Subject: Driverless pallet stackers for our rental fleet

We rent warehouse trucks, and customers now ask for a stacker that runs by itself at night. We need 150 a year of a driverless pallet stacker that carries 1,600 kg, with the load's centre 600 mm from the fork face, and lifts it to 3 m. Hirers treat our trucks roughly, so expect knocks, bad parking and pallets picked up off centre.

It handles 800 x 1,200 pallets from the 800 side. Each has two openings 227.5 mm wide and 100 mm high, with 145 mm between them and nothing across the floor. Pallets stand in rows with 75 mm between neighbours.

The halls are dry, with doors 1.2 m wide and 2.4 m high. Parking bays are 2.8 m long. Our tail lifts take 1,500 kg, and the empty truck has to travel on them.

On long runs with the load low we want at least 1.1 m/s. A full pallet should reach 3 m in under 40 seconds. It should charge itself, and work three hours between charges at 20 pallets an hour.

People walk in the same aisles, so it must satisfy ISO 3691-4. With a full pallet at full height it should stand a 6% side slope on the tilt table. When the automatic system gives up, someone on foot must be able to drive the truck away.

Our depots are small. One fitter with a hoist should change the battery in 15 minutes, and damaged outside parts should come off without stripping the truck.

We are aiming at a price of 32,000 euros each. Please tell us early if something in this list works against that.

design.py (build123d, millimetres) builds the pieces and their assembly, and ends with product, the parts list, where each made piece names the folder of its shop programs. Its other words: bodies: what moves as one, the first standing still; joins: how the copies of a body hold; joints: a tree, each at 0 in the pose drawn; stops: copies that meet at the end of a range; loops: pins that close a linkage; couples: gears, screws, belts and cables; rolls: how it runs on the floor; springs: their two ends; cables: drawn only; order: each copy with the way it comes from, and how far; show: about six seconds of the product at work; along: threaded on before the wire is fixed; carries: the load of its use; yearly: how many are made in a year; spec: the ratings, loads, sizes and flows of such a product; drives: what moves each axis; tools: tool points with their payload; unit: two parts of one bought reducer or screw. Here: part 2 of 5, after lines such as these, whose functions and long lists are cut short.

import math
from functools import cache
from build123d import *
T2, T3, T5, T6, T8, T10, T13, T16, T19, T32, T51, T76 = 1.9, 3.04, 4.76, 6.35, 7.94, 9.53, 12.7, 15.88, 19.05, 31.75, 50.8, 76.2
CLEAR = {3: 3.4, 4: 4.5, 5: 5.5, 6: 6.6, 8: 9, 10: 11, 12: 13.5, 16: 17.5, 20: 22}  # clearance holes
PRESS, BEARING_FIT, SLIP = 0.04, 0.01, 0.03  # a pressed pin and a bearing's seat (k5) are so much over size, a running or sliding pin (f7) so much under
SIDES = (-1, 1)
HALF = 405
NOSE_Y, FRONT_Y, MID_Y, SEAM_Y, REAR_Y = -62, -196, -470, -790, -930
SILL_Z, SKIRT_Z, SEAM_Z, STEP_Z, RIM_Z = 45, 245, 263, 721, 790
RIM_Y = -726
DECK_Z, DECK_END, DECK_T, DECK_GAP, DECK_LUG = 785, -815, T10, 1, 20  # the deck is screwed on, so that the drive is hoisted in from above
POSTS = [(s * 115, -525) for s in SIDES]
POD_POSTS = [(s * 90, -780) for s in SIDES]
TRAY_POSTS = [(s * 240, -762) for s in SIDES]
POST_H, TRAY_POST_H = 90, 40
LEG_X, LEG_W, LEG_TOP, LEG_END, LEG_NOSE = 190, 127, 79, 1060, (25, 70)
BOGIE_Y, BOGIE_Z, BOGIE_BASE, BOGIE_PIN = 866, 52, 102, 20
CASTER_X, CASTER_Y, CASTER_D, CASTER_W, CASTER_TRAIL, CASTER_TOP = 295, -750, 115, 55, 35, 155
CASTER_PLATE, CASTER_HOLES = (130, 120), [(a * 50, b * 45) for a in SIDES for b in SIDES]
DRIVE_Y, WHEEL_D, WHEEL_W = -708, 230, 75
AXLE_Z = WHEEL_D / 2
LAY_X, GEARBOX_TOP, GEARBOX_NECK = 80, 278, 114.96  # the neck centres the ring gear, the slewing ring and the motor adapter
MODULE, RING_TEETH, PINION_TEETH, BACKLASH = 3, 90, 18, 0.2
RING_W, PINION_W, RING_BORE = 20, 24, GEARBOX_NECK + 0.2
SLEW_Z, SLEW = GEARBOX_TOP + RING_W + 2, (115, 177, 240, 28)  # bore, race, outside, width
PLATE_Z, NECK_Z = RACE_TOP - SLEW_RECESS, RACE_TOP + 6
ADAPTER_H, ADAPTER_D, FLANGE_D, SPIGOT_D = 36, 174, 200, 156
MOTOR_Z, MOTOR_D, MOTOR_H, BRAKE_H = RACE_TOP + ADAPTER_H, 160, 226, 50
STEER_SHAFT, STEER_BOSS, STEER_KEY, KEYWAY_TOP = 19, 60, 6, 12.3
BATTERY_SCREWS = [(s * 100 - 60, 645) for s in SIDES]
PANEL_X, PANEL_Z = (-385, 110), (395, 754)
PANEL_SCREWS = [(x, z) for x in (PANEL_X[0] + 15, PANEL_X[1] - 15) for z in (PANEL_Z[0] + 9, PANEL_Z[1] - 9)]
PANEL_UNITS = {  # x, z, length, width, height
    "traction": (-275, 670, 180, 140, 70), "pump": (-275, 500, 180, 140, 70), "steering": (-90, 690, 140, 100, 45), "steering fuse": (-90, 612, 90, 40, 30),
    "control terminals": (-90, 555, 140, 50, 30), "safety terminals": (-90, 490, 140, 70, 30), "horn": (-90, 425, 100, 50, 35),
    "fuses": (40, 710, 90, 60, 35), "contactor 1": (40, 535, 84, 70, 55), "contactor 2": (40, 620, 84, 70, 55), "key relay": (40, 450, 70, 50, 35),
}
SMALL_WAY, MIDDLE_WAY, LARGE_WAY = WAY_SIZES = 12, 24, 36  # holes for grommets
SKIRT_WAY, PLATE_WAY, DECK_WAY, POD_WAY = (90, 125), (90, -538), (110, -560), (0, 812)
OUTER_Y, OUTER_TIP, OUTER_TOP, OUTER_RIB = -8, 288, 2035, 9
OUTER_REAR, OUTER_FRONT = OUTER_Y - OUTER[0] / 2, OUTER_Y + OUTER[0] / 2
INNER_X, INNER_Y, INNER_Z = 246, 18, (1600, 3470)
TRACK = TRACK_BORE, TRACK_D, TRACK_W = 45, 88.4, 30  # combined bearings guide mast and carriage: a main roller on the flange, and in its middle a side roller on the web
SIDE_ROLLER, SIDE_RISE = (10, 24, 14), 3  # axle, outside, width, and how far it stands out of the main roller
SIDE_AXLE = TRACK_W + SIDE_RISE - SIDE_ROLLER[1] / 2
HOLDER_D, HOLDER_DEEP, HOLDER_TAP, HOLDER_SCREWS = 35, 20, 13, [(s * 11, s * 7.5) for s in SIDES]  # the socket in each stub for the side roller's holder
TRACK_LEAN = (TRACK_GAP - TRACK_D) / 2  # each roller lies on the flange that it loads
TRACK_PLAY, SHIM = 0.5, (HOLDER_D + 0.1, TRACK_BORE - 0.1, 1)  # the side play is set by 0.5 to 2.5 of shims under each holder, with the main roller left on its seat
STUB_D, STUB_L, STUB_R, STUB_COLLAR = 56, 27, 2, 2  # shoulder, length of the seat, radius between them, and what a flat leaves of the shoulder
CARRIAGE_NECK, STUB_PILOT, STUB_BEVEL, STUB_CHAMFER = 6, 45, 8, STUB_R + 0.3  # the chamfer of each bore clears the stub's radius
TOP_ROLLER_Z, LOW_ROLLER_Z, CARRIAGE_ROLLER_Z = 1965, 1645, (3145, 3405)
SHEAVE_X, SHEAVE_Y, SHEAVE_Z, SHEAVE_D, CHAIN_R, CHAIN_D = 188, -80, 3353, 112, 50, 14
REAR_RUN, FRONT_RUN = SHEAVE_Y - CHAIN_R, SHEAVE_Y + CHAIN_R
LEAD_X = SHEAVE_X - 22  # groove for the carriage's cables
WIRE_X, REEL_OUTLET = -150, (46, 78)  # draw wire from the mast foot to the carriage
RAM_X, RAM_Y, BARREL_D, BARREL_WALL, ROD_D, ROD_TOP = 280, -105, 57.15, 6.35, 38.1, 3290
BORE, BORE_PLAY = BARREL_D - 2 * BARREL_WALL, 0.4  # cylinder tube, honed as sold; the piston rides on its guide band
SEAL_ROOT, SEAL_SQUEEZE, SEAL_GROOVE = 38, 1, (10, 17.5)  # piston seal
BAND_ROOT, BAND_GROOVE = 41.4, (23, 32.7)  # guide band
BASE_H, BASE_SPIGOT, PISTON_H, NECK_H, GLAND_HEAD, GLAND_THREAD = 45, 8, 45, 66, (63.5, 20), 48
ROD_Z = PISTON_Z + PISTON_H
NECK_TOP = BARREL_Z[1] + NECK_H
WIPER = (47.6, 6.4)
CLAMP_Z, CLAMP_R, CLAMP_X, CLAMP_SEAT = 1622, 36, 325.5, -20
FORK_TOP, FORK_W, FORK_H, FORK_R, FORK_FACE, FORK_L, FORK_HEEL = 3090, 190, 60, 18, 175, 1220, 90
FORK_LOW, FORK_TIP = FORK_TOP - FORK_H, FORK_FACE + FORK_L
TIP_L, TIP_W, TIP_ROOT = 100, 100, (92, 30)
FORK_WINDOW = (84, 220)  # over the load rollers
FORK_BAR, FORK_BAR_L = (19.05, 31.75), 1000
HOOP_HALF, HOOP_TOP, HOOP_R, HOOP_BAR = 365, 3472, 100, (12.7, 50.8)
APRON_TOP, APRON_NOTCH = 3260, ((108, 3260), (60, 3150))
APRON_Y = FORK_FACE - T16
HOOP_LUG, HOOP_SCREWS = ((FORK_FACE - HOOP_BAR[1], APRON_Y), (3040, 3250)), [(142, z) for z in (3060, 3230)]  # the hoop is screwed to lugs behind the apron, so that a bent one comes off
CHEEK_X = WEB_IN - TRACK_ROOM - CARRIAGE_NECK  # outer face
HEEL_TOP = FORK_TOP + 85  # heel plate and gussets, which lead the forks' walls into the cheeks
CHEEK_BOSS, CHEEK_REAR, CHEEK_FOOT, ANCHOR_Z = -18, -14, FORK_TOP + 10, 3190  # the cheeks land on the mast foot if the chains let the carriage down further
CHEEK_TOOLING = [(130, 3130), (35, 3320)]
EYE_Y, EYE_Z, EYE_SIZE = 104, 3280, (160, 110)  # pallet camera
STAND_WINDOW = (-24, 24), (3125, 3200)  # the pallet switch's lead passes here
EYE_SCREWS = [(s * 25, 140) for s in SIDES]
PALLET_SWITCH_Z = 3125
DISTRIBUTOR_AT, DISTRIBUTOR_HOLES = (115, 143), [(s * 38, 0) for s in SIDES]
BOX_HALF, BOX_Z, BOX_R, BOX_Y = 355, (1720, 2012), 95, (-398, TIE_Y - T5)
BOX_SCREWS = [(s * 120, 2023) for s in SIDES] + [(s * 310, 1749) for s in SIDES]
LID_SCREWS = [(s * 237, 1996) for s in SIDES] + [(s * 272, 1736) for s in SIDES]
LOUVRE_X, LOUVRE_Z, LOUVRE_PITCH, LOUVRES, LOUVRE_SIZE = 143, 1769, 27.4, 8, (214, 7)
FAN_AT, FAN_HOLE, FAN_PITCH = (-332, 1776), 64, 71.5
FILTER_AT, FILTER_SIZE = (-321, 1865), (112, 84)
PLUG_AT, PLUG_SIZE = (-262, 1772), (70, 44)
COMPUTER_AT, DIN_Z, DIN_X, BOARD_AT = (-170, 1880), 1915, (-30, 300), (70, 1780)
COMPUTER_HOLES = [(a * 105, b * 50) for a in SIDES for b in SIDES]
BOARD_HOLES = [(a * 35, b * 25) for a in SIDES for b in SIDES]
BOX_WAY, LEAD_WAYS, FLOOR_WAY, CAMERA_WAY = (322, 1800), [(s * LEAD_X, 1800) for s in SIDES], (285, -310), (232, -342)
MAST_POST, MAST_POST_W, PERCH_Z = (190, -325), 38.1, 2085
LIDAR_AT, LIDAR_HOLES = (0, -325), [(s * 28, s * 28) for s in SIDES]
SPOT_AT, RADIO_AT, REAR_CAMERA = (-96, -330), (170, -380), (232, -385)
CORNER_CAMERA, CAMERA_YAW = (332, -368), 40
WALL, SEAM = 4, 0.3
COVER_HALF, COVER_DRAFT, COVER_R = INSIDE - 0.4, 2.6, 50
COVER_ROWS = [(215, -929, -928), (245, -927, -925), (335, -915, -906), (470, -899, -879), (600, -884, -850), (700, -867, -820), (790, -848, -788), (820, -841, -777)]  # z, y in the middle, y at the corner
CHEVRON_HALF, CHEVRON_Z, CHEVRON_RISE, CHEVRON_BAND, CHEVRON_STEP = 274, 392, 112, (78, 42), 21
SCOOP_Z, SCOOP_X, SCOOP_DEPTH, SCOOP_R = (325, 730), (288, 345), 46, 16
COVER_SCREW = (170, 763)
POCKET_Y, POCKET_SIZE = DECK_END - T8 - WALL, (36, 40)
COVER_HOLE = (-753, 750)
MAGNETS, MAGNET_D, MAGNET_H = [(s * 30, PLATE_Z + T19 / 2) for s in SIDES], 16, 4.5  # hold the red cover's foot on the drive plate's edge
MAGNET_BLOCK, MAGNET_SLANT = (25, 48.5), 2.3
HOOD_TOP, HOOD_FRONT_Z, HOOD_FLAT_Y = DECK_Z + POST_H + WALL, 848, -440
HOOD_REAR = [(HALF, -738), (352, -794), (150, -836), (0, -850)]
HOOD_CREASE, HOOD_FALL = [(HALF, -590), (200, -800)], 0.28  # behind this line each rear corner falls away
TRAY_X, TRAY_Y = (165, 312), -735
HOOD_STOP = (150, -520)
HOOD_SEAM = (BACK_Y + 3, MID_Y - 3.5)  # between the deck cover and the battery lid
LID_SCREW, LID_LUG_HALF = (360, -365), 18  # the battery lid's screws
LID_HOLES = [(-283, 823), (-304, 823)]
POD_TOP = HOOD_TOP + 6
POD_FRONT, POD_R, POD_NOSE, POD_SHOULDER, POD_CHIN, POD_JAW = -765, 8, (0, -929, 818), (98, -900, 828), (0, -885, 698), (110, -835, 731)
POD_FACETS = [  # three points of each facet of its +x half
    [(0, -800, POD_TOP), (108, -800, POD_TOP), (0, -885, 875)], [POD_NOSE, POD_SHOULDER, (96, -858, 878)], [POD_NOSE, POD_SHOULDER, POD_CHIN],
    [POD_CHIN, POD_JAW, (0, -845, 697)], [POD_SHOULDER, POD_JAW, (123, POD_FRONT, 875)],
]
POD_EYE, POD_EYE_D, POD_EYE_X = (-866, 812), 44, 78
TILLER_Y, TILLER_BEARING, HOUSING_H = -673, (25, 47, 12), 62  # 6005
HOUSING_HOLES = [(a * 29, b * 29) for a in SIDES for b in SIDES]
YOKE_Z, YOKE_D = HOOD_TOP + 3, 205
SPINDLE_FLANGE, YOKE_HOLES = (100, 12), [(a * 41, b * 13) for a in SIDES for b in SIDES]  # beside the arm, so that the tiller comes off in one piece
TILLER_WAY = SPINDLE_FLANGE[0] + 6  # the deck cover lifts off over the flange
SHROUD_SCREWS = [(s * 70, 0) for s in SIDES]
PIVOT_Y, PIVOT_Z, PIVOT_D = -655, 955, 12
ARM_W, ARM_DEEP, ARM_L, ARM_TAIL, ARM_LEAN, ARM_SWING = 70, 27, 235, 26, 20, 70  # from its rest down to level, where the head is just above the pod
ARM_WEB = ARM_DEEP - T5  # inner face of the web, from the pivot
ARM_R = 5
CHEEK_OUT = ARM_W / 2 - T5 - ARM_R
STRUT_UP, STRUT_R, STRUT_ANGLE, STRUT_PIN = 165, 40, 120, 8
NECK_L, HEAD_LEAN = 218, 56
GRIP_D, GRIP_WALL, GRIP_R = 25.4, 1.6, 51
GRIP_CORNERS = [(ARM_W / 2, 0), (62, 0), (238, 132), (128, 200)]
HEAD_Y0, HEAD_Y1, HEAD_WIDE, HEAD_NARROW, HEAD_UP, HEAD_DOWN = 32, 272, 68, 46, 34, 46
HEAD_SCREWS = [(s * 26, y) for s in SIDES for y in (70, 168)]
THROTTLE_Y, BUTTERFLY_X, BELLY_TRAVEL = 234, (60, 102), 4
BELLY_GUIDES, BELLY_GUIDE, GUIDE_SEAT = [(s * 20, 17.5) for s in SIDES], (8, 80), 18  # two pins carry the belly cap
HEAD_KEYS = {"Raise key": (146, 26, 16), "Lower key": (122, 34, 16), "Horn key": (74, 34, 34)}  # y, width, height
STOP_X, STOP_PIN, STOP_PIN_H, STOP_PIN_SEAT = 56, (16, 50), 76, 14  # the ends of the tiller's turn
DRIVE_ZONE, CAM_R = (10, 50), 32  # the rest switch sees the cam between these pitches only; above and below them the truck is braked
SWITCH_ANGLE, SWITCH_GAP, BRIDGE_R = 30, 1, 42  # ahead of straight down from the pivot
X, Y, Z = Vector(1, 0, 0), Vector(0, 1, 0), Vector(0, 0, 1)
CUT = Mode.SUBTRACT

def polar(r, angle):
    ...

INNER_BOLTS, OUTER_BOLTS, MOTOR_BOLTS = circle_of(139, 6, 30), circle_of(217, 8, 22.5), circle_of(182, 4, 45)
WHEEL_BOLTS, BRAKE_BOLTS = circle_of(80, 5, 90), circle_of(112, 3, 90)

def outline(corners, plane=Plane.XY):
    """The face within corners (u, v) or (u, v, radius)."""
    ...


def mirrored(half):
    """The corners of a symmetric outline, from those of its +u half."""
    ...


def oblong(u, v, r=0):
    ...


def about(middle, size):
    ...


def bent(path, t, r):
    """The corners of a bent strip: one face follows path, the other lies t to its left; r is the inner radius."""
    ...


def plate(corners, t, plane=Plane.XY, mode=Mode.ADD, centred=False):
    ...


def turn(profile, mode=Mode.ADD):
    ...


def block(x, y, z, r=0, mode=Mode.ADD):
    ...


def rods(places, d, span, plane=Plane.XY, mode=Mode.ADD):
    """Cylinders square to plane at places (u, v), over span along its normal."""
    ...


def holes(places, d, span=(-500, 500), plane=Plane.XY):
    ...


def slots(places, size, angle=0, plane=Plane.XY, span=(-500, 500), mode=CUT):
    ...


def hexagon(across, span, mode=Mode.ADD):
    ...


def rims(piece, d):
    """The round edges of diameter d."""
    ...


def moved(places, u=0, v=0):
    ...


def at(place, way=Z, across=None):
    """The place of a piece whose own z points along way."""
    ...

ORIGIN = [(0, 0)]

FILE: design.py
@cache
def make_gland():
    bore, head, high, nose, low = ROD_D / 2 + 0.05, GLAND_HEAD[0] / 2 - 0.25, GLAND_HEAD[1], (BORE - BORE_PLAY) / 2, ROD_Z - NECK_TOP
    thread = GLAND_THREAD / 2
    with BuildPart() as gland:
        turn([(bore, low), (nose - 1, low), (nose, low + 1), (nose, -22), (thread, -22), (thread, -5), (nose, -5), (nose, 0), (head, 0), (head, high - 1), (head - 1, high),
              (WIPER[0] / 2, high), (WIPER[0] / 2, high - WIPER[1]), (bore, high - WIPER[1])])
        holes([(0, s * 27.3) for s in SIDES], 4, (high - 6, high))  # for the pin spanner, outside the wiper
    return gland.part


@cache
def make_piston():
    r = (BORE - BORE_PLAY) / 2
    grooves = [p for root, (a, b) in ((SEAL_ROOT, SEAL_GROOVE), (BAND_ROOT, BAND_GROOVE)) for p in ((r, a), (root / 2, a), (root / 2, b), (r, b))]
    with BuildPart() as piston:
        turn([(0, 0), (r - 1, 0), (r, 1), *grooves, (r, PISTON_H), (6.5, PISTON_H), (6.5, PISTON_H + 4), (8, PISTON_H + 4), (8, PISTON_H + 24), (0, PISTON_H + 24)])
    return piston.part


@cache
def make_piston_rod():
    length = ROD_TOP - ROD_Z
    with BuildPart() as rod:
        rods(ORIGIN, ROD_D, (0, length))
        holes(ORIGIN, 16, (0, 34))
        holes(ORIGIN, 12, (length - 32, length))
    return rod.part


CLAMP_BORE, CLAMP_SCREWS = BARREL_D + 0.6, [(CLAMP_X - RAM_X, s * 13) for s in SIDES]
CLAMP_OUTLINE = [(54, OUTER_REAR - RAM_Y), (-CLAMP_R, OUTER_REAR - RAM_Y, 35), (-CLAMP_R, -CLAMP_R, 35), (14, -CLAMP_R, 30), (29, CLAMP_SEAT, 10), (54, CLAMP_SEAT, 3)]


@cache
def make_cylinder_clamp():
    """Steadies the barrel, which stands on its base and slides in this ring."""
    with BuildPart() as clamp:
        plate(CLAMP_OUTLINE, T51, centred=True)
        holes(ORIGIN, CLAMP_BORE)
        holes(CLAMP_SCREWS, CLEAR[6], plane=Plane.XZ)
    return clamp.part


# ---- Carriage ----
@cache
def make_fork():
    half = FORK_W / 2
    with BuildPart() as fork:
        plate(bent([(half, -FORK_H), (half, 0), (-half, 0), (-half, -FORK_H)], T8, FORK_R), FORK_TIP - TIP_L - FORK_HEEL, Plane.XZ)
        block(about(0, FORK_WINDOW[0]), about(BOGIE_Y - FORK_TIP + TIP_L, FORK_WINDOW[1]), (-T8, 0), 15, CUT)
    return fork.part


@cache
def make_fork_bar():
    with BuildPart() as bar:
        block(about(0, FORK_BAR[0]), (0, FORK_BAR_L), (0, FORK_BAR[1]))
    return bar.part


TIP_PATH = mirrored([(TIP_ROOT[0], 0), TIP_ROOT, (TIP_W / 2, TIP_L)])  # its ends butt on the fork's walls


@cache
def make_fork_nose():
    with BuildPart() as nose:
        plate(bent(TIP_PATH, T5, 8), FORK_H - T8, Plane.XY.offset(-FORK_H))
        holes([(0, -35)], 18, (-TIP_L - 1, 10 - TIP_L), Plane.XZ)
    return nose.part


@cache
def make_nose_cap():
    with BuildPart() as cap:
        plate(mirrored([TIP_PATH[0], *[(*p, 8 + T5) for p in TIP_PATH[1:3]]]), T8, Plane.XY.offset(-T8))
    return cap.part


FORK_NOTCH, NOTCH_R = about(LEG_X, FORK_W + 0.6), FORK_R + T8
CARRIAGE_AXLES = [(INNER_Y + k * TRACK_LEAN, z) for k, z in zip(SIDES, CARRIAGE_ROLLER_Z)]


@cache
def make_apron():
    x, (a, b), r = HOOP_HALF - HOOP_BAR[0], FORK_NOTCH, NOTCH_R
    with BuildPart() as apron:
        plate(mirrored([(a, FORK_LOW), (a, FORK_TOP, r), (b, FORK_TOP, r), (b, FORK_LOW), (x, FORK_LOW), (x, APRON_TOP), (*APRON_NOTCH[0], 10), (*APRON_NOTCH[1], 15)]), T16, Plane.XZ)
        holes([(0, PALLET_SWITCH_Z)], 18, plane=Plane.XZ)  # M18 x 1
    return apron.part


@cache
def make_hoop():
    with BuildPart() as hoop:
        plate(bent([(HOOP_HALF, FORK_LOW), (HOOP_HALF, HOOP_TOP), (-HOOP_HALF, HOOP_TOP), (-HOOP_HALF, FORK_LOW)], HOOP_BAR[0], HOOP_R - HOOP_BAR[0]), HOOP_BAR[1], Plane.XZ)
        holes(moved(HOOP_SCREWS, -FORK_FACE), CLEAR[10], plane=Plane.YZ)
    return hoop.part


@cache
def make_hoop_lug():
    with BuildPart() as lug:
        plate(oblong(*HOOP_LUG), T13, Plane.YZ, centred=True)
        holes(HOOP_SCREWS, 10, plane=Plane.YZ)
    return lug.part


@cache
def make_carriage_cheek():
    top = CARRIAGE_ROLLER_Z[1] + 40
    with BuildPart() as cheek:
        plate([(APRON_Y, FORK_TOP), (APRON_Y, APRON_TOP - 5), (95, APRON_TOP - 5, 30), (55, top, 20), (CHEEK_BOSS, top, 20), (CHEEK_BOSS, top - 70, 30), (CHEEK_REAR, top - 110, 30),
               (CHEEK_REAR, ANCHOR_Z - 10, 10), (CHEEK_BOSS, ANCHOR_Z - 28, 30), (CHEEK_BOSS, CHEEK_FOOT, 10), (72, CHEEK_FOOT, 10), (84, FORK_TOP)], T32, Plane.YZ, centred=True)
        holes(CARRIAGE_AXLES, STUB_PILOT, plane=Plane.YZ)
        chamfer(rims(cheek, STUB_PILOT), STUB_CHAMFER)
        holes(CHEEK_TOOLING, CLEAR[8], plane=Plane.YZ)  # to hold it on the mill
    return cheek.part


@cache
def make_carriage_shelf():
    with BuildPart() as shelf:
        block(about(0, 2 * (CHEEK_X - T32)), (FORK_HEEL + T13, APRON_Y), (0, T13))
        holes(EYE_SCREWS, 6)
        holes(moved(DISTRIBUTOR_HOLES, *DISTRIBUTOR_AT), 4)
    return shelf.part


@cache
def make_heel_plate():
    wall, cheek = FORK_NOTCH[0], CHEEK_X - T32
    with BuildPart() as heel:
        plate(mirrored([(wall, FORK_LOW), (wall, FORK_TOP, NOTCH_R), (cheek, FORK_TOP), (cheek, HEEL_TOP), (cheek - 20, HEEL_TOP, 10), (60, FORK_TOP + T13, 20)]), T13, Plane.XZ)
    return heel.part


@cache
def make_heel_gusset():
    wall = FORK_NOTCH[1]
    with BuildPart() as gusset:
        plate([(CHEEK_X, FORK_TOP), (wall, FORK_TOP, NOTCH_R), (wall, FORK_LOW), (wall + 18, FORK_LOW), (wall + 18, FORK_TOP + 20, 15), (CHEEK_X + 20, HEEL_TOP, 10), (CHEEK_X, HEEL_TOP)], T13, Plane.XZ, centred=True)
    return gusset.part


@cache
def make_anchor_lug():
    with BuildPart() as lug:
        plate([(-WIRE_X - 9, CHEEK_REAR - 6, 4), (CHEEK_X - T32, CHEEK_REAR), (CHEEK_X, CHEEK_REAR), (SHEAVE_X + 15, CHEEK_REAR - 6), (SHEAVE_X + 15, -50, 10), (-WIRE_X - 9, -50, 10)], T19, centred=True)
        holes([(SHEAVE_X, FRONT_RUN)], CLEAR[12])
        holes([(LEAD_X, FRONT_RUN)], 12)
        holes([(-WIRE_X, FRONT_RUN)], 4)
    return lug.part


@cache
def make_camera_stand():
    foot, (w, h) = FORK_TOP + T13, EYE_SIZE
    with BuildPart() as stand:
        plate(bent([(EYE_Y, EYE_Z + h / 2), (EYE_Y, foot), (APRON_Y - 6, foot)], T5, 6), w, Plane.YZ, centred=True)
        for s in SIDES:
            plate([(s * 42, foot - 1), (s * 42, EYE_Z - h / 2, 6), (s * w, EYE_Z - h / 2), (s * w, foot - 1)], 400, Plane.XZ, CUT, centred=True)
        holes(EYE_SCREWS, CLEAR[6], (foot - 1, foot + 10))
        holes([(s * 55, EYE_Z) for s in SIDES], CLEAR[5], plane=Plane.XZ)
        plate(oblong(*STAND_WINDOW, 4), 400, Plane.XZ, CUT, centred=True)
    return stand.part


# ---- Steering gears and motor seat ----
def gear_face(teeth):
    """Involute teeth of 20 degrees, one of them on +x."""
    pitch = MODULE * teeth / 2
    base, root, tip = pitch * math.cos(math.radians(20)), pitch - 1.25 * MODULE, pitch + MODULE
    involute = lambda r: math.tan(math.acos(min(base / r, 1))) - math.acos(min(base / r, 1))
    half = lambda r: math.degrees((math.pi * MODULE / 2 - BACKLASH) / (2 * pitch) + involute(pitch) - involute(r))
    start, edges = max(base, root), []
    for k in range(teeth):
        a, after = k * 360 / teeth, (k + 1) * 360 / teeth
        for s in SIDES:
            edges.append(Edge.make_three_point_arc(*(polar(r, a + s * half(r)) for r in (start, (2 * start + tip) / 3, tip))))
            edges += [Edge.make_line(polar(root, a + s * half(root)), polar(start, a + s * half(start)))] if start > root else []
        edges.append(Edge.make_three_point_arc(polar(tip, a - half(tip)), polar(tip, a), polar(tip, a + half(tip))))
        edges.append(Edge.make_three_point_arc(polar(root, a + half(root)), polar(root, (a + after) / 2), polar(root, after - half(root))))
    return Face(Wire(edges))


@cache
def make_ring_gear():
    with BuildPart() as gear:
        extrude(gear_face(RING_TEETH), RING_W, dir=Z)
        rods(ORIGIN, ADAPTER_D, (RING_W, SLEW_Z - GEARBOX_TOP))
        holes(ORIGIN, RING_BORE)
        holes(INNER_BOLTS, CLEAR[8])
    return gear.part


@cache
def make_pinion():
    with BuildPart() as gear:
        extrude(gear_face(PINION_TEETH), PINION_W, dir=Z)
        holes(ORIGIN, STEER_SHAFT)
        block((0, KEYWAY_TOP), about(0, STEER_KEY), (0, PINION_W), mode=CUT)  # keyway DIN 6885
    return gear.part


@cache
def make_motor_adapter():
    seat, pilot = SPIGOT_D / 2 + 0.03, SLEW[0] / 2 + 0.01
    with BuildPart() as adapter:
        turn([(pilot + 0.5, 0), (ADAPTER_D / 2, 0), (ADAPTER_D / 2, ADAPTER_H - 14), (FLANGE_D / 2, ADAPTER_H - 14), (FLANGE_D / 2, ADAPTER_H), (seat + 0.5, ADAPTER_H), (seat, ADAPTER_H - 0.5), (seat, 8), (pilot, 8), (pilot, 0.5)])
        holes(INNER_BOLTS, CLEAR[8])
        holes(MOTOR_BOLTS, 8)
    return adapter.part


def unit_holes(name):
    x, z, length = PANEL_UNITS[name][:3]
    return [(x + s * (length / 2 - 8), z) for s in SIDES]


@cache
def make_controller_plate():
    with BuildPart() as panel:
        plate(oblong(PANEL_X, PANEL_Z, 6), T6, Plane.XZ)
        holes(PANEL_SCREWS, CLEAR[6], plane=Plane.XZ)
        holes([p for name in PANEL_UNITS for p in unit_holes(name)], 5, plane=Plane.XZ)
        holes(BATTERY_SCREWS, 12, plane=Plane.XZ)  # clear of the battery bolts' tips
    return panel.part


# ---- Controller box ----
BOX_FACE = [(BOX_HALF, BOX_Z[0]), (BOX_HALF, BOX_Z[1], BOX_R)]
FAN_HOLES = [(a * FAN_PITCH / 2, b * FAN_PITCH / 2) for a in SIDES for b in SIDES]
DIN_SCREWS = [(DIN_X[0] + 12, DIN_Z), (DIN_X[1] - 12, DIN_Z)]
SPOT_SCREWS = [(SPOT_AT[0] + s * 30, SPOT_AT[1]) for s in SIDES]


@cache
def make_box_back():
    with BuildPart() as back:
        plate(mirrored([*BOX_FACE, (150, BOX_Z[1]), (150, OUTER_TOP, 6)]), T5, Plane.XZ)
        holes(BOX_SCREWS, CLEAR[8], plane=Plane.XZ)
        holes(moved(COMPUTER_HOLES, *COMPUTER_AT) + DIN_SCREWS, 4, plane=Plane.XZ)
        holes(moved(BOARD_HOLES, *BOARD_AT), 3, plane=Plane.XZ)
        holes(LEAD_WAYS, MIDDLE_WAY, plane=Plane.XZ)
        holes([BOX_WAY], LARGE_WAY, plane=Plane.XZ)
    return back.part


@cache
def make_box_shell():
    left = (-BOX_HALF - 1, T3 + 1 - BOX_HALF)
    with BuildPart() as shell:
        plate(bent([(BOX_HALF, BOX_Z[0]), (BOX_HALF, BOX_Z[1]), (-BOX_HALF, BOX_Z[1]), (-BOX_HALF, BOX_Z[0])], T3, BOX_R - T3), BOX_Y[1] - BOX_Y[0], Plane.XZ.offset(-BOX_Y[1]))
        holes([FAN_AT], FAN_HOLE, left, Plane.YZ)
        holes(moved(FAN_HOLES, *FAN_AT), CLEAR[4], left, Plane.YZ)
        plate(oblong(about(FILTER_AT[0], FILTER_SIZE[0] - 12), about(FILTER_AT[1], FILTER_SIZE[1] - 12), 2), T3 + 2, Plane.YZ.offset(left[0]), CUT)
        slots([PLUG_AT], (PLUG_SIZE[0] - 8, PLUG_SIZE[1] - 8), 90, Plane.YZ, left)
        holes(SPOT_SCREWS, CLEAR[5], about(BOX_Z[1], 10))
        holes([MAST_POST], MIDDLE_WAY, about(BOX_Z[1], 10))  # cable ways
        holes([SPOT_AT, CAMERA_WAY], SMALL_WAY, about(BOX_Z[1], 10))
    return shell.part


@cache
def make_box_floor():
    with BuildPart() as floor:
        block(about(0, 2 * (BOX_HALF - T3)), BOX_Y, (0, T3))
        holes([(s * CORNER_CAMERA[0], CORNER_CAMERA[1]) for s in SIDES], CLEAR[6])
        holes([(s * FLOOR_WAY[0], FLOOR_WAY[1]) for s in SIDES], SMALL_WAY)  # cable ways
    return floor.part


@cache
def make_box_lid():
    with BuildPart() as lid:
        plate(mirrored(BOX_FACE), T2, Plane.XZ)
        slots([(s * LOUVRE_X, LOUVRE_Z + k * LOUVRE_PITCH) for s in SIDES for k in range(LOUVRES)], LOUVRE_SIZE, 0, Plane.XZ)
        holes(LID_SCREWS, CLEAR[5], plane=Plane.XZ)
    return lid.part


@cache
def make_lid_tab():
    edge = LID_SCREWS[2][1] - BOX_Z[0] - T3
    with BuildPart() as tab:
        plate(mirrored([(15, -edge), (15, 12, 6)]), T6, Plane.XZ, centred=True)
        holes(ORIGIN, 5, plane=Plane.XZ)
    return tab.part


@cache
def make_sensor_post():
    with BuildPart() as post:
        block(about(0, MAST_POST_W), about(0, MAST_POST_W), (0, PERCH_Z - BOX_Z[1]), 4)
        block(about(0, MAST_POST_W - 6.35), about(0, MAST_POST_W - 6.35), (0, PERCH_Z - BOX_Z[1]), 0.825, CUT)
    return post.part


@cache
def make_sensor_plate():
    with BuildPart() as perch:
        plate([(-42, -283, 6), (-42, -367, 6), (140, -367, 10), (150, -402, 6), (255, -402, 6), (255, -283, 20)], T5)
        holes(moved(LIDAR_HOLES, *LIDAR_AT), CLEAR[4])
        holes([RADIO_AT, REAR_CAMERA], CLEAR[6])
        holes([MAST_POST], MIDDLE_WAY)  # cable way
    return perch.part


# ---- Covers ----
def ease(t):
    t = min(max(t, 0), 1)
    return t * t * (3 - 2 * t)


def ramp(t, length, blend=9):
    """Rises evenly from 0 to 1 over length, with both creases blended."""
    return (math.hypot(t, blend) - math.hypot(t - length, blend) + length) / (2 * length)


def cover_row(z):
    """The rear face's y in the middle and at the corner, at height z."""
    line = lambda k, z: next(p[k] + (q[k] - p[k]) * (z - p[0]) / (q[0] - p[0]) for p, q in zip(COVER_ROWS, COVER_ROWS[1:]) if z <= q[0] or q is COVER_ROWS[-1])
    return [sum(line(k, z + d) for d in range(-30, 31, 10)) / 7 for k in (1, 2)]


def chevron(x):
    """Heights of the chevron's lower and upper crease."""
    f = math.hypot(min(x, CHEVRON_HALF + 30), 12) / CHEVRON_HALF
    low = CHEVRON_Z + CHEVRON_RISE * f**1.1
    return low, low + CHEVRON_BAND[0] + (CHEVRON_BAND[1] - CHEVRON_BAND[0]) * f


def cover_point(u, z):
    """A point of the red cover's +x half. u runs over the face (0 to 1), the scoop's wall (to 2), its floor and the corner (to 3) and the side (to 4)."""
    middle, corner = cover_row(z)
    scoop = ease((z - SCOOP_Z[0]) / 45) * ease((SCOOP_Z[1] - z) / 55)
    face = lambda x: middle + (corner - middle) * (x / SCOOP_X[1]) ** 1.7
    side = lambda y: COVER_HALF - (RIM_Y - y) * math.tan(math.radians(COVER_DRAFT))
    if u <= 2:
        x = SCOOP_X[0] * u if u <= 1 else SCOOP_X[0] + (SCOOP_X[1] - 5 - SCOOP_X[0]) * (u - 1)
        low, high = chevron(x)
        step = CHEVRON_STEP * ease((z - SKIRT_Z) / (low + 25 - SKIRT_Z)) * ramp(high - z, high - low) * ease((CHEVRON_HALF + 18 - x) / 36)
        return Vector(x, face(x) - step + SCOOP_DEPTH * scoop * ease(u - 1), z)
    x0 = SCOOP_X[1] - 5
    y0, r = face(x0) + SCOOP_DEPTH * scoop, COVER_R + (SCOOP_R - COVER_R) * scoop
    slope = (face(x0) - face(x0 - 1))
    tip = Vector(side(y0), y0 + slope * (side(y0) - x0), z)
    a, b = Vector(x0, y0, z), Vector(side(tip.Y + r), tip.Y + r, z)
    if u <= 3:
        t, pull = u - 2, 0.75 + 2.2 * scoop
        shares = ((1 - t) ** 2, 2 * t * (1 - t) * pull, t * t)
        return (a * shares[0] + tip * shares[1] + b * shares[2]) / sum(shares)
    y = b.Y + (RIM_Y + 45 - b.Y) * (u - 3)
    return Vector(side(y), y, z)


def cover_inset(u, z, inset):
    """The point at height z that lies inset under the skin."""
    level = z
    for _ in range(4 if inset else 1):
        along = cover_point(min(u + 0.03, 4), level) - cover_point(u - 0.03, level) if u else X
        point = cover_point(u, level) - along.cross(cover_point(u, level + 6) - cover_point(u, level - 6)).normalized() * inset
        level += z - point.Z
    return Vector(point.X, point.Y if u < 4 else RIM_Y + 45, z)

@cache
def cover_body(inset):
    """All that lies within the red cover's skin, less inset. It runs past the cover's edges."""
    across = [k / 22 for k in range(22)] + [1 + k / 5 for k in range(5)] + [2 + k / 8 for k in range(8)] + [3, 3.12, 3.28, 3.5, 3.75, 4]
    sections = []
    for z in range(SKIRT_Z - 15, RIM_Z + 21, 10):
        row = [cover_inset(u, z, inset) for u in across]
        row = [Vector(-p.X, p.Y, p.Z) for p in row[:0:-1]] + row
        sections.append(Wire([Edge.make_spline(row, parameters=list(range(len(row)))), Edge.make_line(row[-1], row[0])]))
    return Solid.make_loft(sections)


def cover_form(inset, past=0):
    """The cover's body between its edges, with the two screw pockets."""
    w, h, flare = POCKET_SIZE[0] / 2 + 0.6 * inset, POCKET_SIZE[1] / 2 + 0.6 * inset, 24
    body = cover_body(inset)
    with BuildPart() as form:
        add(body)
        block((-HALF - 50, HALF + 50), (REAR_Y - 50, RIM_Y + past), (SKIRT_Z + SEAM - past, RIM_Z - SEAM + past), mode=Mode.INTERSECT)
        for s in SIDES:
            x, z = s * COVER_SCREW[0], COVER_SCREW[1]
            loft([outline(oblong((x - w - g, x + w + g), (z - h - g, z + 70), 8 + 0.6 * inset + g), Plane.XZ.offset(deep - POCKET_Y - inset)) for deep, g in ((0, 0), (45, flare))], ruled=True, mode=CUT)
            fillet([e for e in form.edges(Select.NEW) if e.geom_type == GeomType.BSPLINE and e.center().Y < POCKET_Y - 5 and e.bounding_box().size.Y < 12], 7 - inset)
    return form.part


@cache
def make_rear_cover():
    with BuildPart() as cover:
        add(cover_form(0))
        add(cover_form(WALL, 10), mode=CUT)
        holes([(s * COVER_SCREW[0], COVER_SCREW[1]) for s in SIDES], 7, (0, 1000), Plane.XZ)
        holes([COVER_HOLE], 14, plane=Plane.YZ)
    return cover.part


@cache
def make_magnet_block():
    """Its slanted end is cemented inside the red cover, which pulls straight back once the pod and its own two screws are off."""
    (side, length), slope = MAGNET_BLOCK, math.tan(math.radians(MAGNET_SLANT))
    with BuildPart() as holder:
        block(about(0, side), about(0, side), (0, length + side))
        split(bisect_by=Plane((0, 0, length), z_dir=(-slope, -slope, 1)), keep=Keep.BOTTOM)
    return holder.part


@cache
def make_magnet():
    with BuildPart() as magnet:
        rods(ORIGIN, MAGNET_D, (0, MAGNET_H))
    return magnet.part


@cache
def hood_form(inset, past=0):
    """The body of the deck cover and the battery lid: leaning walls, a flat top, a slope at the front, and a fall and a tray in each rear corner."""
    def sheer(body, point, normal):
        return split(body, Plane(Vector(point) - Vector(normal).normalized() * inset, z_dir=normal), Keep.BOTTOM)

    lean = math.tan(math.radians(4))
    body = Solid.make_box(1000, 1000, 200, Plane((-500, -1000, RIM_Z + SEAM - past)))
    body = sheer(sheer(body, (0, 0, HOOD_TOP), Z), (0, FRONT_Y, RIM_Z), (0, 1, lean))
    body = sheer(body, (0, FRONT_Y, HOOD_FRONT_Z), (0, HOOD_TOP - HOOD_FRONT_Z, FRONT_Y - HOOD_FLAT_Y))
    for s in SIDES:
        body = sheer(body, (s * HALF, 0, RIM_Z), (s, 0, lean))
        for line, z, rise in ((HOOD_REAR, RIM_Z, 0.22), (HOOD_CREASE, HOOD_TOP, 1 / HOOD_FALL)):
            for (x0, y0), (x1, y1) in zip(line, line[1:]):
                out = Vector(s * (y0 - y1), x1 - x0, 0).normalized()
                body = sheer(body, (s * x0, y0, z), out + Z * rise)
    body = body.solid()
    soft = [e for e in body.edges() if e.bounding_box().max.Z > RIM_Z + 1]
    body = body.fillet(26 - inset, soft)
    for s in SIDES:
        floor = DECK_Z + TRAY_POST_H + WALL - inset
        grown = lambda g, z: outline(oblong(sorted((s * (TRAY_X[0] - g), s * (TRAY_X[1] + g))), (-950, TRAY_Y + g), 14 + g), Plane.XY.offset(z))
        tray = Solid.make_loft([grown(g + 0.85 * inset, floor + 6 * g).outer_wire() for g in (0, 12)], True)
        tray = tray.fillet(6 + inset, tray.edges().group_by(Axis.Z)[0])
        sunk = body.cut(tray).solid()
        body = sunk.fillet(7 - inset, new_edges(body, tray, combined=sunk))
    return body


@cache
def make_deck_cover():
    body, room = hood_form(0), hood_form(WALL, 10)
    with BuildPart() as cover:
        add(body)
        add(room, mode=CUT)
        block(about(0, 3 * HALF), (HOOD_SEAM[0], 0), (0, 1000), mode=CUT)
        holes(POSTS + POD_POSTS + TRAY_POSTS, 7, (DECK_Z + TRAY_POST_H - 1, 1000))
        holes([(0, TILLER_Y)], TILLER_WAY, (RIM_Z, 1000))
        holes([HOOD_STOP], 22.5, (RIM_Z, 1000))
        holes([POD_WAY], 16, (-DECK_END, 1000), Plane.XZ)  # cable way
    return cover.part


LID_SLOPE = math.atan2(HOOD_TOP - HOOD_FRONT_Z, FRONT_Y - HOOD_FLAT_Y)
LID_UP = Vector(0, math.sin(LID_SLOPE), math.cos(LID_SLOPE))
LID_SEATS = [at((s * LID_SCREW[0], LID_SCREW[1], HOOD_TOP - (LID_SCREW[1] - HOOD_FLAT_Y) * math.tan(LID_SLOPE)), LID_UP, s * X) for s in SIDES]


@cache
def make_battery_lid():
    body, room = hood_form(0), hood_form(WALL, 10)
    with BuildPart() as lid:
        add(body)
        add(room, mode=CUT)
        block(about(0, 3 * HALF), (2 * REAR_Y, HOOD_SEAM[1]), (0, 1000), mode=CUT)
        for seat in LID_SEATS:
            holes(ORIGIN, 7, (-2 * WALL, WALL), Plane(seat))
        holes(LID_HOLES, 6, plane=Plane.YZ)
    return lid.part


def faceted(corners):
    return ConvexPolyhedron([(s * x, y, z) for x, y, z in corners for s in (SIDES if x else (1,))])


@cache
def make_pod():
    body = Solid.make_box(300, 200, 200, Plane((-150, POD_FRONT - 200, POD_TOP - 200)))
    middle = body.center()
    for a, b, c in [[Vector(s * x, y, z) for x, y, z in facet] for s in SIDES for facet in POD_FACETS[s > 0:]]:
        normal = (b - a).cross(c - a)
        body = split(body, Plane(a, z_dir=normal * normal.dot(a - middle)), Keep.BOTTOM).solid()
    body = body.fillet(POD_R, [e for e in body.edges() if e.center().Y < POD_FRONT - 1])
    room = faceted([(70, -800, 868), (70, -858, 868), (0, -880, 866), (70, -900, 826), (0, -921, 817), (70, -866, 734), (0, -879, 708), (0, -800, 708), (70, -800, 734)])
    beneath = [hood_form(-SEAM, 10), cover_form(-0.8)]
    with BuildPart() as pod:
        add(body)
        add(room, mode=CUT)
        for span in ((POD_EYE_X, 200), (-200, -POD_EYE_X)):
            holes([POD_EYE], POD_EYE_D, span, Plane.YZ)
        holes([POD_EYE], 16.3, plane=Plane.YZ)
        for other in beneath:
            add(other, mode=CUT)
        holes(POD_POSTS, 7, (HOOD_TOP - 1, 1000))
        holes([(0, TILLER_Y)], YOKE_D + 10, (HOOD_TOP - 1, 1000))
    return pod.part


# ---- Tiller ----
@cache
def make_tiller_housing():
    seat, w = TILLER_BEARING[1] / 2 - 0.005, TILLER_BEARING[2]
    with BuildPart() as housing:
        turn([(seat + 0.5, 0), (50, 0), (50, 10), (31, 10), (31, HOUSING_H), (seat + 0.5, HOUSING_H), (seat, HOUSING_H - 0.5), (seat, HOUSING_H - w), (21, HOUSING_H - w), (21, w + 2), (seat, w + 2), (seat, 0.5)])
        holes(HOUSING_HOLES, CLEAR[6])
    return housing.part


@cache
def make_tiller_spindle():
    r, top, collar, low = TILLER_BEARING[0] / 2, YOKE_Z - DECK_Z, HOUSING_H, -26
    flange, waist = SPINDLE_FLANGE[0] / 2, top - SPINDLE_FLANGE[1]
    with BuildPart() as spindle:
        turn([(6, low), (r - 1, low), (r, low + 1), (r, 0.7), (11.95, 0.7), (11.95, 2), (r, 2), (r, collar), (15, collar), (15, collar + 2), (31, collar + 2), (31, waist), (flange, waist), (flange, top), (6, top)])  # groove for DIN 471 25
        holes(YOKE_HOLES, 6, (waist, top))
        holes([(0, STOP_PIN_H)], STOP_PIN[0], (STOP_PIN_SEAT, 40), Plane.XZ)
    return spindle.part


@cache
def make_yoke_disc():
    with BuildPart() as disc:
        rods(ORIGIN, YOKE_D, (0, T6))
        holes(ORIGIN, SMALL_WAY)
        holes(YOKE_HOLES, CLEAR[6])
        holes(SHROUD_SCREWS, 5)
    return disc.part


def leaning(along, ahead, lean):
    """(y, z) from the pivot, for an arm that leans back by lean."""
    s, c = math.sin(math.radians(lean)), math.cos(math.radians(lean))
    return -along * s + ahead * c, along * c + ahead * s


STRUT_FOOT = leaning(STRUT_R, 0, STRUT_ANGLE)


@cache
def make_yoke_cheek():
    floor, down = YOKE_Z + T6 - PIVOT_Z, ARM_LEAN + ARM_SWING
    knee = leaning(ARM_WEB * math.tan(math.radians(ARM_SWING / 2)), ARM_WEB, ARM_LEAN)
    heel, toe = leaning(-ARM_TAIL, ARM_WEB, ARM_LEAN), leaning(30, ARM_WEB, down)
    with BuildPart() as cheek:  # the arm's web stops on the two flats
        plate([(heel[0], floor), heel, (*knee, ARM_WEB + 1), toe, (-56, -8, 10), (-56, floor)], T8, Plane.YZ, centred=True)
        holes(ORIGIN, PIVOT_D + 2, plane=Plane.YZ)
        holes([STRUT_FOOT], STRUT_PIN, plane=Plane.YZ)
    return cheek.part


@cache
def make_switch_bridge():
    with BuildPart() as bridge:
        block(about(0, 2 * (CHEEK_OUT - T8)), (-12, 8), (-BRIDGE_R - T6, -BRIDGE_R))
        holes(ORIGIN, 8)  # M8 x 1
    return bridge.part


@cache
def make_tiller_cam():
    lead, trail = (SWITCH_ANGLE - ARM_LEAN - pitch - 90 for pitch in DRIVE_ZONE)
    with BuildPart() as cam:
        plate([(ARM_WEB, 11), (ARM_WEB, -10), (*polar(21, lead), 3), polar(2 * CAM_R, lead), polar(2 * CAM_R, trail), (*polar(21, trail), 3), (-13, 11, 8)], T8, Plane.YZ, centred=True)
        rods(ORIGIN, 2 * CAM_R, about(0, T8), Plane.YZ, Mode.INTERSECT)
        holes(ORIGIN, PIVOT_D + 0.4, plane=Plane.YZ)
    return cam.part


@cache
def make_tiller_arm():
    half = ARM_W / 2
    with BuildPart() as arm:
        plate(bent([(half, -ARM_DEEP), (half, ARM_DEEP), (-half, ARM_DEEP), (-half, -ARM_DEEP)], T5, ARM_R), ARM_L + ARM_TAIL, Plane.XY.offset(-ARM_TAIL))
        holes(ORIGIN, PIVOT_D, plane=Plane.YZ)
        holes([(0, STRUT_UP)], STRUT_PIN, plane=Plane.YZ)
    return arm.part


@cache
def make_arm_plate():
    with BuildPart() as back:
        plate(oblong(about(0, ARM_W - 2 * T5), (ARM_L - 52, ARM_L - 14)), T5, Plane.XZ)
    return back.part


@cache
def make_shroud():
    with BuildPart() as shroud:
        turn([(0, 0), (YOKE_D / 2 + 2, 0), (YOKE_D / 2 - 4, 80, 40), (60, 112, 20), (0, 112)])
        plate([(45, 116), (-YOKE_D / 2 - 5, 10), (-YOKE_D / 2 - 5, 120)], 2 * YOKE_D, Plane.YZ, CUT, centred=True)
        block(about(0, ARM_W + 4), (-YOKE_D, PIVOT_Y - TILLER_Y + 42), (0, 120), 4, CUT)
        holes(SHROUD_SCREWS, CLEAR[5])
        holes(SHROUD_SCREWS, 12, (6, 120))
        holes(YOKE_HOLES, 12, (0, 7))  # over the yoke screws' heads
    return shroud.part


GRIP_PATH = [Vector(*p) for p in mirrored(GRIP_CORNERS)]


@cache
def make_grip():
    with BuildLine() as line:
        FilletPolyline(*GRIP_PATH, radius=GRIP_R)
    with BuildPart() as grip:
        with BuildSketch(Plane(GRIP_PATH[0], z_dir=X)):
            Circle(GRIP_D / 2)
            Circle(GRIP_D / 2 - GRIP_WALL, mode=CUT)
        sweep(path=line.wire())
    return grip.part


SPINE_Y = (HEAD_Y0 - 3, GRIP_CORNERS[-1][1] - GRIP_D / 2)


@cache
def make_head_spine():
    root = (ARM_L - NECK_L) / math.cos(math.radians(HEAD_LEAN - ARM_LEAN)) + T5 / 2 * math.tan(math.radians(HEAD_LEAN - ARM_LEAN))
    with BuildPart() as spine:
        plate(mirrored([(ARM_W / 2 + 1, root), (ARM_W / 2 + 1, SPINE_Y[1])]), T5, centred=True)
        holes(HEAD_SCREWS, CLEAR[4])
        slots([(0, 118)], (70, 26), 90)
    return spine.part


def key_pad(y, w, h, span, mode=Mode.ADD):
    if w == h:
        rods([(0, y)], w, span, mode=mode)
    else:
        block(about(0, w), about(y, h), span, 3, mode)


BELLY_Y, PLUNGER_OUT = HEAD_Y1 + BELLY_TRAVEL, 28  # the cap's inner face, which lands on the shells, and how far the switch's plunger stands out
GUIDE_Y = BELLY_Y + GUIDE_SEAT - BELLY_GUIDE[1]


def head_shell(side):
    """The upper (1) or lower (-1) half of the tiller's head."""
    high, waist = HEAD_UP if side > 0 else HEAD_DOWN, 170
    corners = lambda g: [(HEAD_WIDE - g, HEAD_Y0 + g, -g * side), (HEAD_WIDE - g, waist, -g * side), (HEAD_NARROW - g, HEAD_Y1 - g, -g * side), (HEAD_WIDE - 4 - g, HEAD_Y0 + g, side * (high * 0.45 - g / 2)),
                         (HEAD_WIDE - 4 - g, waist, side * (high * 0.45 - g / 2)), (HEAD_NARROW - 4 - g, HEAD_Y0 + 14 + g, side * (high - g)), (HEAD_NARROW - 6 - g, 215, side * (high - g)), (HEAD_NARROW - 3 - g, HEAD_Y1 - g, side * (24 - g))]
    body, room = faceted(corners(0)), faceted(corners(3))
    with BuildPart() as shell:
        add(body)
        add(room, mode=CUT)
        rods(HEAD_SCREWS, 13, sorted((side * T5 / 2, side * (high - 2))))
        for x, z in BELLY_GUIDES if side > 0 else ():
            plate([(GUIDE_Y - 8, z - 6.2), (HEAD_Y1 - 1, z - 6.2), (HEAD_Y1 - 1, 23), (GUIDE_Y, high - 1.5), (GUIDE_Y - 8, high - 1.5)], 14, Plane.YZ.offset(x), centred=True)
            holes([(x, z)], BELLY_GUIDE[0] + 0.3, (-HEAD_Y1 - 1, 9 - GUIDE_Y), Plane.XZ)
        block(about(0, ARM_W + 3), (0, HEAD_Y0 + 8), about(0, T5 + 0.6), mode=CUT)
        holes([(GRIP_CORNERS[-1][1], 0)], GRIP_D + 0.6, plane=Plane.YZ)
        block((-100, 100), about(THROTTLE_Y, 14.2), about(0, 14.2), mode=CUT)
        holes(ORIGIN, 16, (-HEAD_Y1 - 1, 4 - HEAD_Y1), Plane.XZ)
        if side > 0:
            holes(HEAD_SCREWS, 3.3, (0, 20))
            holes([(0, 8)], 9, (-HEAD_Y0 - 8, 1 - HEAD_Y0), Plane.XZ)  # cable way
        else:
            holes(HEAD_SCREWS, CLEAR[4])
            holes(HEAD_SCREWS, 9, (-high, -8))
            for y, w, h in HEAD_KEYS.values():
                key_pad(y, w, h, (-high, 1 - high), CUT)
                holes([(0, y)], 4, (-high, 5 - high))  # for its lead
    return shell.part


@cache
def make_upper_shell():
    return head_shell(1)


@cache
def make_lower_shell():
    return head_shell(-1)


BELLY_SPRING = (1.2, 14, 15)  # wire, outside, fitted length


@cache
def make_belly_cap():
    with BuildPart() as cap:
        plate([(HEAD_Y1 - 34, 50, 5), (HEAD_Y1 + 28, 48, 16), (HEAD_Y1 + 38, -16, 16), (BELLY_Y, -40, 4), (BELLY_Y, 29, 4), (HEAD_Y1 - 34, 35, 4)], 2 * HEAD_NARROW, Plane.YZ, centred=True)
        fillet([e for face in cap.faces().filter_by(Axis.X) for e in face.edges()], 3.5)
        holes(ORIGIN, 10.3, (-HEAD_Y1 - PLUNGER_OUT, -BELLY_Y), Plane.XZ)
        holes(ORIGIN, BELLY_SPRING[1] + 1.5, (-HEAD_Y1 - 2 - BELLY_SPRING[2], -BELLY_Y), Plane.XZ)
        holes(ORIGIN, 22, (-BELLY_Y - 3, -BELLY_Y), Plane.XZ)  # passes over the switch's collar
        holes(BELLY_GUIDES, BELLY_GUIDE[0] + 0.2, (-BELLY_Y - GUIDE_SEAT, -BELLY_Y), Plane.XZ)
    return cap.part


@cache
def make_belly_spring():
    wire, outside, length = BELLY_SPRING
    with BuildPart() as spring:
        turn(oblong((outside / 2 - wire, outside / 2), (0, length)))
    return spring.part


@cache
def make_butterfly():
    with BuildPart() as wing:
        plate(mirrored([(0, -19, 14), (20, -14, 10), (44, 8, 4), (36, 15, 4), (14, 12, 20), (0, 20, 10)]), BUTTERFLY_X[1] - BUTTERFLY_X[0])
        block(about(0, 8.3), about(0, 10.3), (4, BUTTERFLY_X[1]), 1, CUT)  # drives the shaft by its flats
        holes(ORIGIN, CLEAR[4])
    return wing.part


# ---- Bought parts, by their outsides ----
SCREWS = {  # standard, thread, length; those in metal go in with a medium thread locker, as do the pistons and glands
    "Mast bolt": ("ISO4762", 20, 60), "Foot bolt": ("ISO4762", 16, 45), "Stub bolt": ("ISO4762", 16, 45), "Rod bolt": ("ISO4762", 12, 40),
    "Caster bolt": ("ISO4762", 10, 35), "Wheel bolt": ("ISO4762", 10, 25), "Pack bolt": ("ISO4762", 10, 25),
    "Inner ring bolt": ("ISO4762", 8, 70), "Outer ring bolt": ("ISO4762", 8, 35), "Motor bolt": ("ISO4762", 8, 25), "Stop bolt": ("ISO4762", 8, 35), "Deck screw": ("ISO4762", 8, 20),
    "Battery bolt": ("ISO4762", 8, 16), "Base bolt": ("ISO4762", 8, 16),
    "Brake screw": ("ISO4762", 6, 60), "Tank screw": ("ISO4762", 6, 60), "Clamp screw": ("ISO4762", 6, 70), "Steering screw": ("ISO4762", 6, 25), "Shoe screw": ("ISO4762", 6, 20), "Pack screw": ("ISO4762", 6, 20), "Pinion screw": ("ISO4762", 6, 16),
    "Housing screw": ("ISO4762", 6, 16), "Tee screw": ("ISO4762", 6, 16), "Stand screw": ("ISO4762", 6, 16), "Panel screw": ("ISO4762", 6, 14), "Yoke screw": ("ISO4762", 6, 16),
    "Unit screw": ("ISO4762", 5, 12), "Shroud screw": ("ISO4762", 5, 12), "Edge screw": ("ISO4762", 5, 12), "Camera screw": ("ISO4762", 5, 12),
    "Spot screw": ("ISO4762", 5, 10), "Reel screw": ("ISO4762", 5, 12), "Encoder screw": ("ISO4762", 4, 10), "Display screw": ("ISO4762", 4, 12), "Lidar screw": ("ISO4762", 4, 12),
    "Holder screw": ("ISO4762", 4, 30), "Sensor screw": ("ISO4762", 4, 10), "Wire screw": ("ISO4762", 4, 10), "Distributor screw": ("ISO4762", 4, 16), "Computer screw": ("ISO4762", 4, 8), "Rail screw": ("ISO7380", 4, 6), "Board screw": ("ISO4762", 3, 6),
    "Lug bolt": ("ISO7380", 10, 55), "Hoop screw": ("ISO7380", 10, 25), "Box screw": ("ISO7380", 8, 16), "Bumper screw": ("ISO7380", 8, 16), "Guard screw": ("ISO7380", 6, 8), "Bracket screw": ("ISO7380", 6, 12), "Cover screw": ("ISO7380", 6, 16),
    "Pod screw": ("ISO7380", 6, 20), "Stem screw": ("ISO7380", 6, 12), "Lid screw": ("ISO7380", 5, 8), "Fan screw": ("ISO7380", 4, 12), "Butterfly screw": ("ISO7380", 4, 12), "Scanner screw": ("ISO7380", 4, 10),
}
CAP_HEADS = {3: (5.5, 2.5), 4: (7, 3), 5: (8.5, 4), 6: (10, 5), 8: (13, 6), 10: (16, 8), 12: (18, 10), 16: (24, 14), 20: (30, 17)}  # head, socket
BUTTON_HEADS = {4: (7.6, 2.5), 5: (9.5, 3), 6: (10.5, 4), 8: (14, 5), 10: (17.5, 6)}


@cache
def make_screw(standard, d, length):
    head, socket = (CAP_HEADS if standard == "ISO4762" else BUTTON_HEADS)[d]
    high = d if standard == "ISO4762" else 0.55 * d
    crown = [(head / 2, 0.9 * d), (head / 2 - 0.1 * d, d)] if standard == "ISO4762" else [(head / 2, 0.08 * d), (0.4 * head, 0.35 * d), (0.62 * socket, high)]
    with BuildPart() as screw:
        turn([(0, -length), (d / 2, -length), (d / 2, 0), (head / 2, 0), *crown, (0, high)])
        hexagon(socket, (0.45 * high, high), CUT)
    return screw.part


def screws(name, places, way):
    """Copies whose heads bear at places and look along way."""
    return [at(p, way) * make_screw(*SCREWS[name]) for p in places]


@cache
def make_tapping_screw():
    with BuildPart() as screw:
        turn([(0, -25), (2.1, -22), (2.1, 0), (4, 0), (4, 3, 2), (0, 3)])
    return screw.part


@cache
def make_ring(bore, outside, width):
    """Washers, sleeves, bushes, seals and the rings of bearings."""
    with BuildPart() as ring:
        turn(oblong((bore / 2, outside / 2), (0, width)))
    return ring.part


@cache
def make_grommet(hole):
    r, deep = hole / 2, T8 if hole == LARGE_WAY else T6
    with BuildPart() as grommet:
        turn([(r - 1.5, -deep), (r, -deep), (r, 0), (r + 3, 0), (r + 3, 2, 1.5), (r - 1.5, 2)])
    return grommet.part


@cache
def make_guide_band():
    with BuildPart() as band:
        turn(oblong((BAND_ROOT / 2, BAND_ROOT / 2 + 1.5), (0, 9.5)))
        block((0, BORE), about(0, 2), (0, 10), mode=CUT)
    return band.part


@cache
def make_set_screw(d, length):
    with BuildPart() as screw:
        turn([(0, -length), (d / 3, -length), (d / 2, d / 6 - length), (d / 2, 0), (0, 0)])
        hexagon(d / 2, (-0.55 * d, 0), CUT)
    return screw.part


@cache
def make_spring_pin(d, length):
    with BuildPart() as pin:
        turn([(0.3 * d, 0), (0.45 * d, 0), (d / 2, 0.2 * d), (d / 2, length - 0.2 * d), (0.45 * d, length), (0.3 * d, length)])
    return pin.part


@cache
def make_bore_clip(groove, thick, back):
    with BuildPart() as clip:
        rods(ORIGIN, groove, (0, thick))
        holes([(0, -0.2 * back)], groove - 1.6 * back)
        block((-9, 9), (-groove, 0), (0, thick), mode=CUT)
    return clip.part


@cache
def make_key(name):
    y, w, h = HEAD_KEYS[name]
    with BuildPart() as key:
        key_pad(y, w - 0.6, h - 0.6, (-HEAD_DOWN - 0.3, 1 - HEAD_DOWN))
    return key.part


@cache
def make_dowel(d, length):
    with BuildPart() as pin:
        turn([(0, 0), (0.4 * d, 0), (d / 2, 0.15 * d), (d / 2, length - 0.15 * d), (0.4 * d, length), (0, length)])
    return pin.part


@cache
def make_nut(d, across, high):
    with BuildPart() as nut:
        hexagon(across, (0, high))
        holes(ORIGIN, d)
    return nut.part


@cache
def make_standoff(d, across, high, stud):
    with BuildPart() as post:
        hexagon(across, (0, high))
        rods(ORIGIN, d, (-stud, 0))
        holes(ORIGIN, d, (high - 2.2 * d, high))
    return post.part


@cache
def make_circlip(groove, thick, back, lug):
    with BuildPart() as clip:
        rods([(0, 0.2 * back)], groove + 1.6 * back, (0, thick))
        block((-6, 6), (1 - groove / 2 - lug, 0), (0, thick), 1)
        holes(ORIGIN, groove)
        block((-2, 2), (-groove, 0), (0, thick), mode=CUT)
        holes([(s * 4, -groove / 2 - lug / 2 + 1) for s in SIDES], 2)
    return clip.part


@cache
def make_race(size, outer):
    bore, outside, width = size
    split, gap = (bore + 0.36 * (outside - bore)) / 2, 0.05 * outer
    way = [(split + gap, 0), (split + gap, 0.3 * width), (split + gap + 0.08 * width, 0.5 * width), (split + gap, 0.7 * width), (split + gap, width)]
    wall = outside / 2 if outer else bore / 2
    with BuildPart() as ring:
        turn([*way, (wall, width), (wall, 0)])
    return ring.part


@cache
def make_track_hub():
    with BuildPart() as hub:
        add(make_race(TRACK, False))
        chamfer(rims(hub, TRACK_BORE), STUB_CHAMFER)
    return hub.part


HOLDER_SEAT = STUB_L + SHIM[2]


@cache
def make_side_holder():
    """Drawn from the stub's shoulder; its lip keeps the main roller on the seat."""
    axle, d, width = SIDE_ROLLER
    body, neck, low, lip, top = HOLDER_D / 2 - SLIP, TRACK_BORE / 2 - 0.5, SIDE_AXLE - d / 2, TRACK_W + 0.6, TRACK_W + SIDE_RISE - 1
    with BuildPart() as holder:
        turn([(0, low), (body - 0.5, low), (body, low + 0.5), (body, HOLDER_SEAT), (neck, HOLDER_SEAT), (neck, lip), (STUB_D / 2, lip), (STUB_D / 2, top), (0, top)])
        block(about(0, width + 0.2), about(0, d + 1), (low, top), mode=CUT)
        rods([(0, SIDE_AXLE)], axle - 2 * SLIP, about(0, width + 1), Plane.YZ)
        holes(HOLDER_SCREWS, CLEAR[4])
        holes(HOLDER_SCREWS, 7.4, (HOLDER_SEAT, top))
    return holder.part


@cache
def make_tyre(d, width, core):
    with BuildPart() as tyre:
        turn([(core / 2, -width / 2), (d / 2, -width / 2, 4), (d / 2, width / 2, 4), (core / 2, width / 2)])
    return tyre.part


@cache
def make_wheel_core(bore, d, width):
    with BuildPart() as core:
        turn(oblong((bore / 2, d / 2), about(0, width)))
    return core.part


@cache
def make_caster_plate():
    with BuildPart() as top:
        block(about(0, CASTER_PLATE[0]), about(0, CASTER_PLATE[1]), (CASTER_TOP - 10, CASTER_TOP), 10)
        turn([(0, 119), (16, 119), (16, 123.9), (10, 123.9), (10, 133), (42, 133), (42, CASTER_TOP - 10), (0, CASTER_TOP - 10)])
        holes(CASTER_HOLES, CLEAR[10])
    return top.part


@cache
def make_caster_fork():
    axle = (CASTER_TRAIL, CASTER_D / 2)
    with BuildPart() as fork:
        plate([(-42, 132.95), (-42, 105, 10), (axle[0] - 16, axle[1] - 20, 16), (axle[0] + 22, axle[1] - 20, 16), (48, 132.95)], CASTER_W + 15, Plane.YZ, centred=True)
        block(about(0, CASTER_W + 1), (-100, 100), (0, 124), mode=CUT)
        holes(ORIGIN, 20.1, (124, 140))
        rods([axle], 15, about(0, CASTER_W + 21), Plane.YZ)
    return fork.part


@cache
def make_drive_rim():
    with BuildPart() as rim:
        turn([(25.02, -4), (85, -4), (85, -WHEEL_W / 2), (95, -WHEEL_W / 2), (95, WHEEL_W / 2), (85, WHEEL_W / 2), (85, 10), (25.02, 10)])
        holes(WHEEL_BOLTS, CLEAR[10])
    return rim.part


@cache
def make_gearbox_case():
    axle, low = [(0, AXLE_Z)], WHEEL_D + 6
    with BuildPart() as case:
        rods(ORIGIN, FLANGE_D, (low, GEARBOX_TOP))
        rods([(LAY_X, 0)], 156, (low, GEARBOX_TOP - 4))
        turn([(0, GEARBOX_TOP), (GEARBOX_NECK / 2, GEARBOX_TOP), (GEARBOX_NECK / 2, NECK_Z - 1), (GEARBOX_NECK / 2 - 1, NECK_Z), (0, NECK_Z)])
        block((45, 112), (-42, 42), (AXLE_Z, low), 10)
        rods(axle, 160, (42, 114), Plane.YZ)
        rods(axle, 84, (24, 42), Plane.YZ)
        holes([(LAY_X, 0)], 136, (243, 262))
        holes(ORIGIN, 26.1, (243, NECK_Z))
        holes([(LAY_X, 0)], 26, (160, 243))
        holes(axle, 140, (48, 94), Plane.YZ)
        holes(axle, 68, (24, 109), Plane.YZ)
        holes(INNER_BOLTS, 8, (264, GEARBOX_TOP))
    return case.part


@cache
def make_gearbox_input():
    with BuildPart() as shaft:
        turn([(0, 243.1), (13, 243.1), (13, 350), (8, 350), (8, 330), (0, 330)])
    return shaft.part


@cache
def make_gearbox_layshaft():
    with BuildPart() as shaft:
        turn([(0, 164), (8, 164), (12, 186), (12.95, 186), (12.95, 243.1), (66.8, 243.1), (66.8, 261.9), (0, 261.9)])
    return shaft.part


@cache
def make_gearbox_output():
    with BuildPart() as shaft:
        turn([(0, -4), (25, -4), (25, 10), (50, 10), (50, 22), (20, 22), (20, 47.1), (26, 47.1), (26, 54), (66, 54), (66, 67), (26, 67), (26, 93.9), (20, 93.9), (20, 108), (0, 108)])
        holes(WHEEL_BOLTS, 10, (10, 22))
    return shaft.part


@cache
def make_slew_ring(outer):
    bore, race, outside, width = SLEW
    r = race / 2 + 0.05 * outer
    wall = (outside if outer else bore) / 2
    with BuildPart() as ring:
        turn([(r, 0), (r, 9), (r + 5, 14), (r, 19), (r, width), (wall, width), (wall, 0)])
        holes(OUTER_BOLTS if outer else INNER_BOLTS, 8 if outer else CLEAR[8])
    return ring.part


@cache
def make_traction_motor():
    with BuildPart() as motor:
        turn([(10.05, -4.5), (SPIGOT_D / 2, -4.5), (SPIGOT_D / 2, 0), (FLANGE_D / 2, 0), (FLANGE_D / 2, 12), (MOTOR_D / 2 - 4, 12), (MOTOR_D / 2 - 4, 40), (MOTOR_D / 2, 40), (MOTOR_D / 2, MOTOR_H, 6), (10.05, MOTOR_H),
              (10.05, 196), (45.5, 196), (45.5, 36), (10.05, 36)])
        block((-42, 42), (65, 104), (140, 190), 4)
        rods([(k * 26, 92) for k in (-1, 0, 1)], 8, (190, 204))
        holes(MOTOR_BOLTS, CLEAR[8], (0, 12))
        holes(BRAKE_BOLTS, 6, (MOTOR_H - 14, MOTOR_H))
    return motor.part


@cache
def make_motor_rotor():
    with BuildPart() as rotor:
        turn([(0, -33), (8, -33), (8, -14), (10, -14), (10, 36.1), (45, 46), (45, 186), (10, 195.9), (10, MOTOR_H + BRAKE_H + 25), (0, MOTOR_H + BRAKE_H + 25)])
    return rotor.part


ENCODER_HOLES = [(s * 38, 0) for s in SIDES]
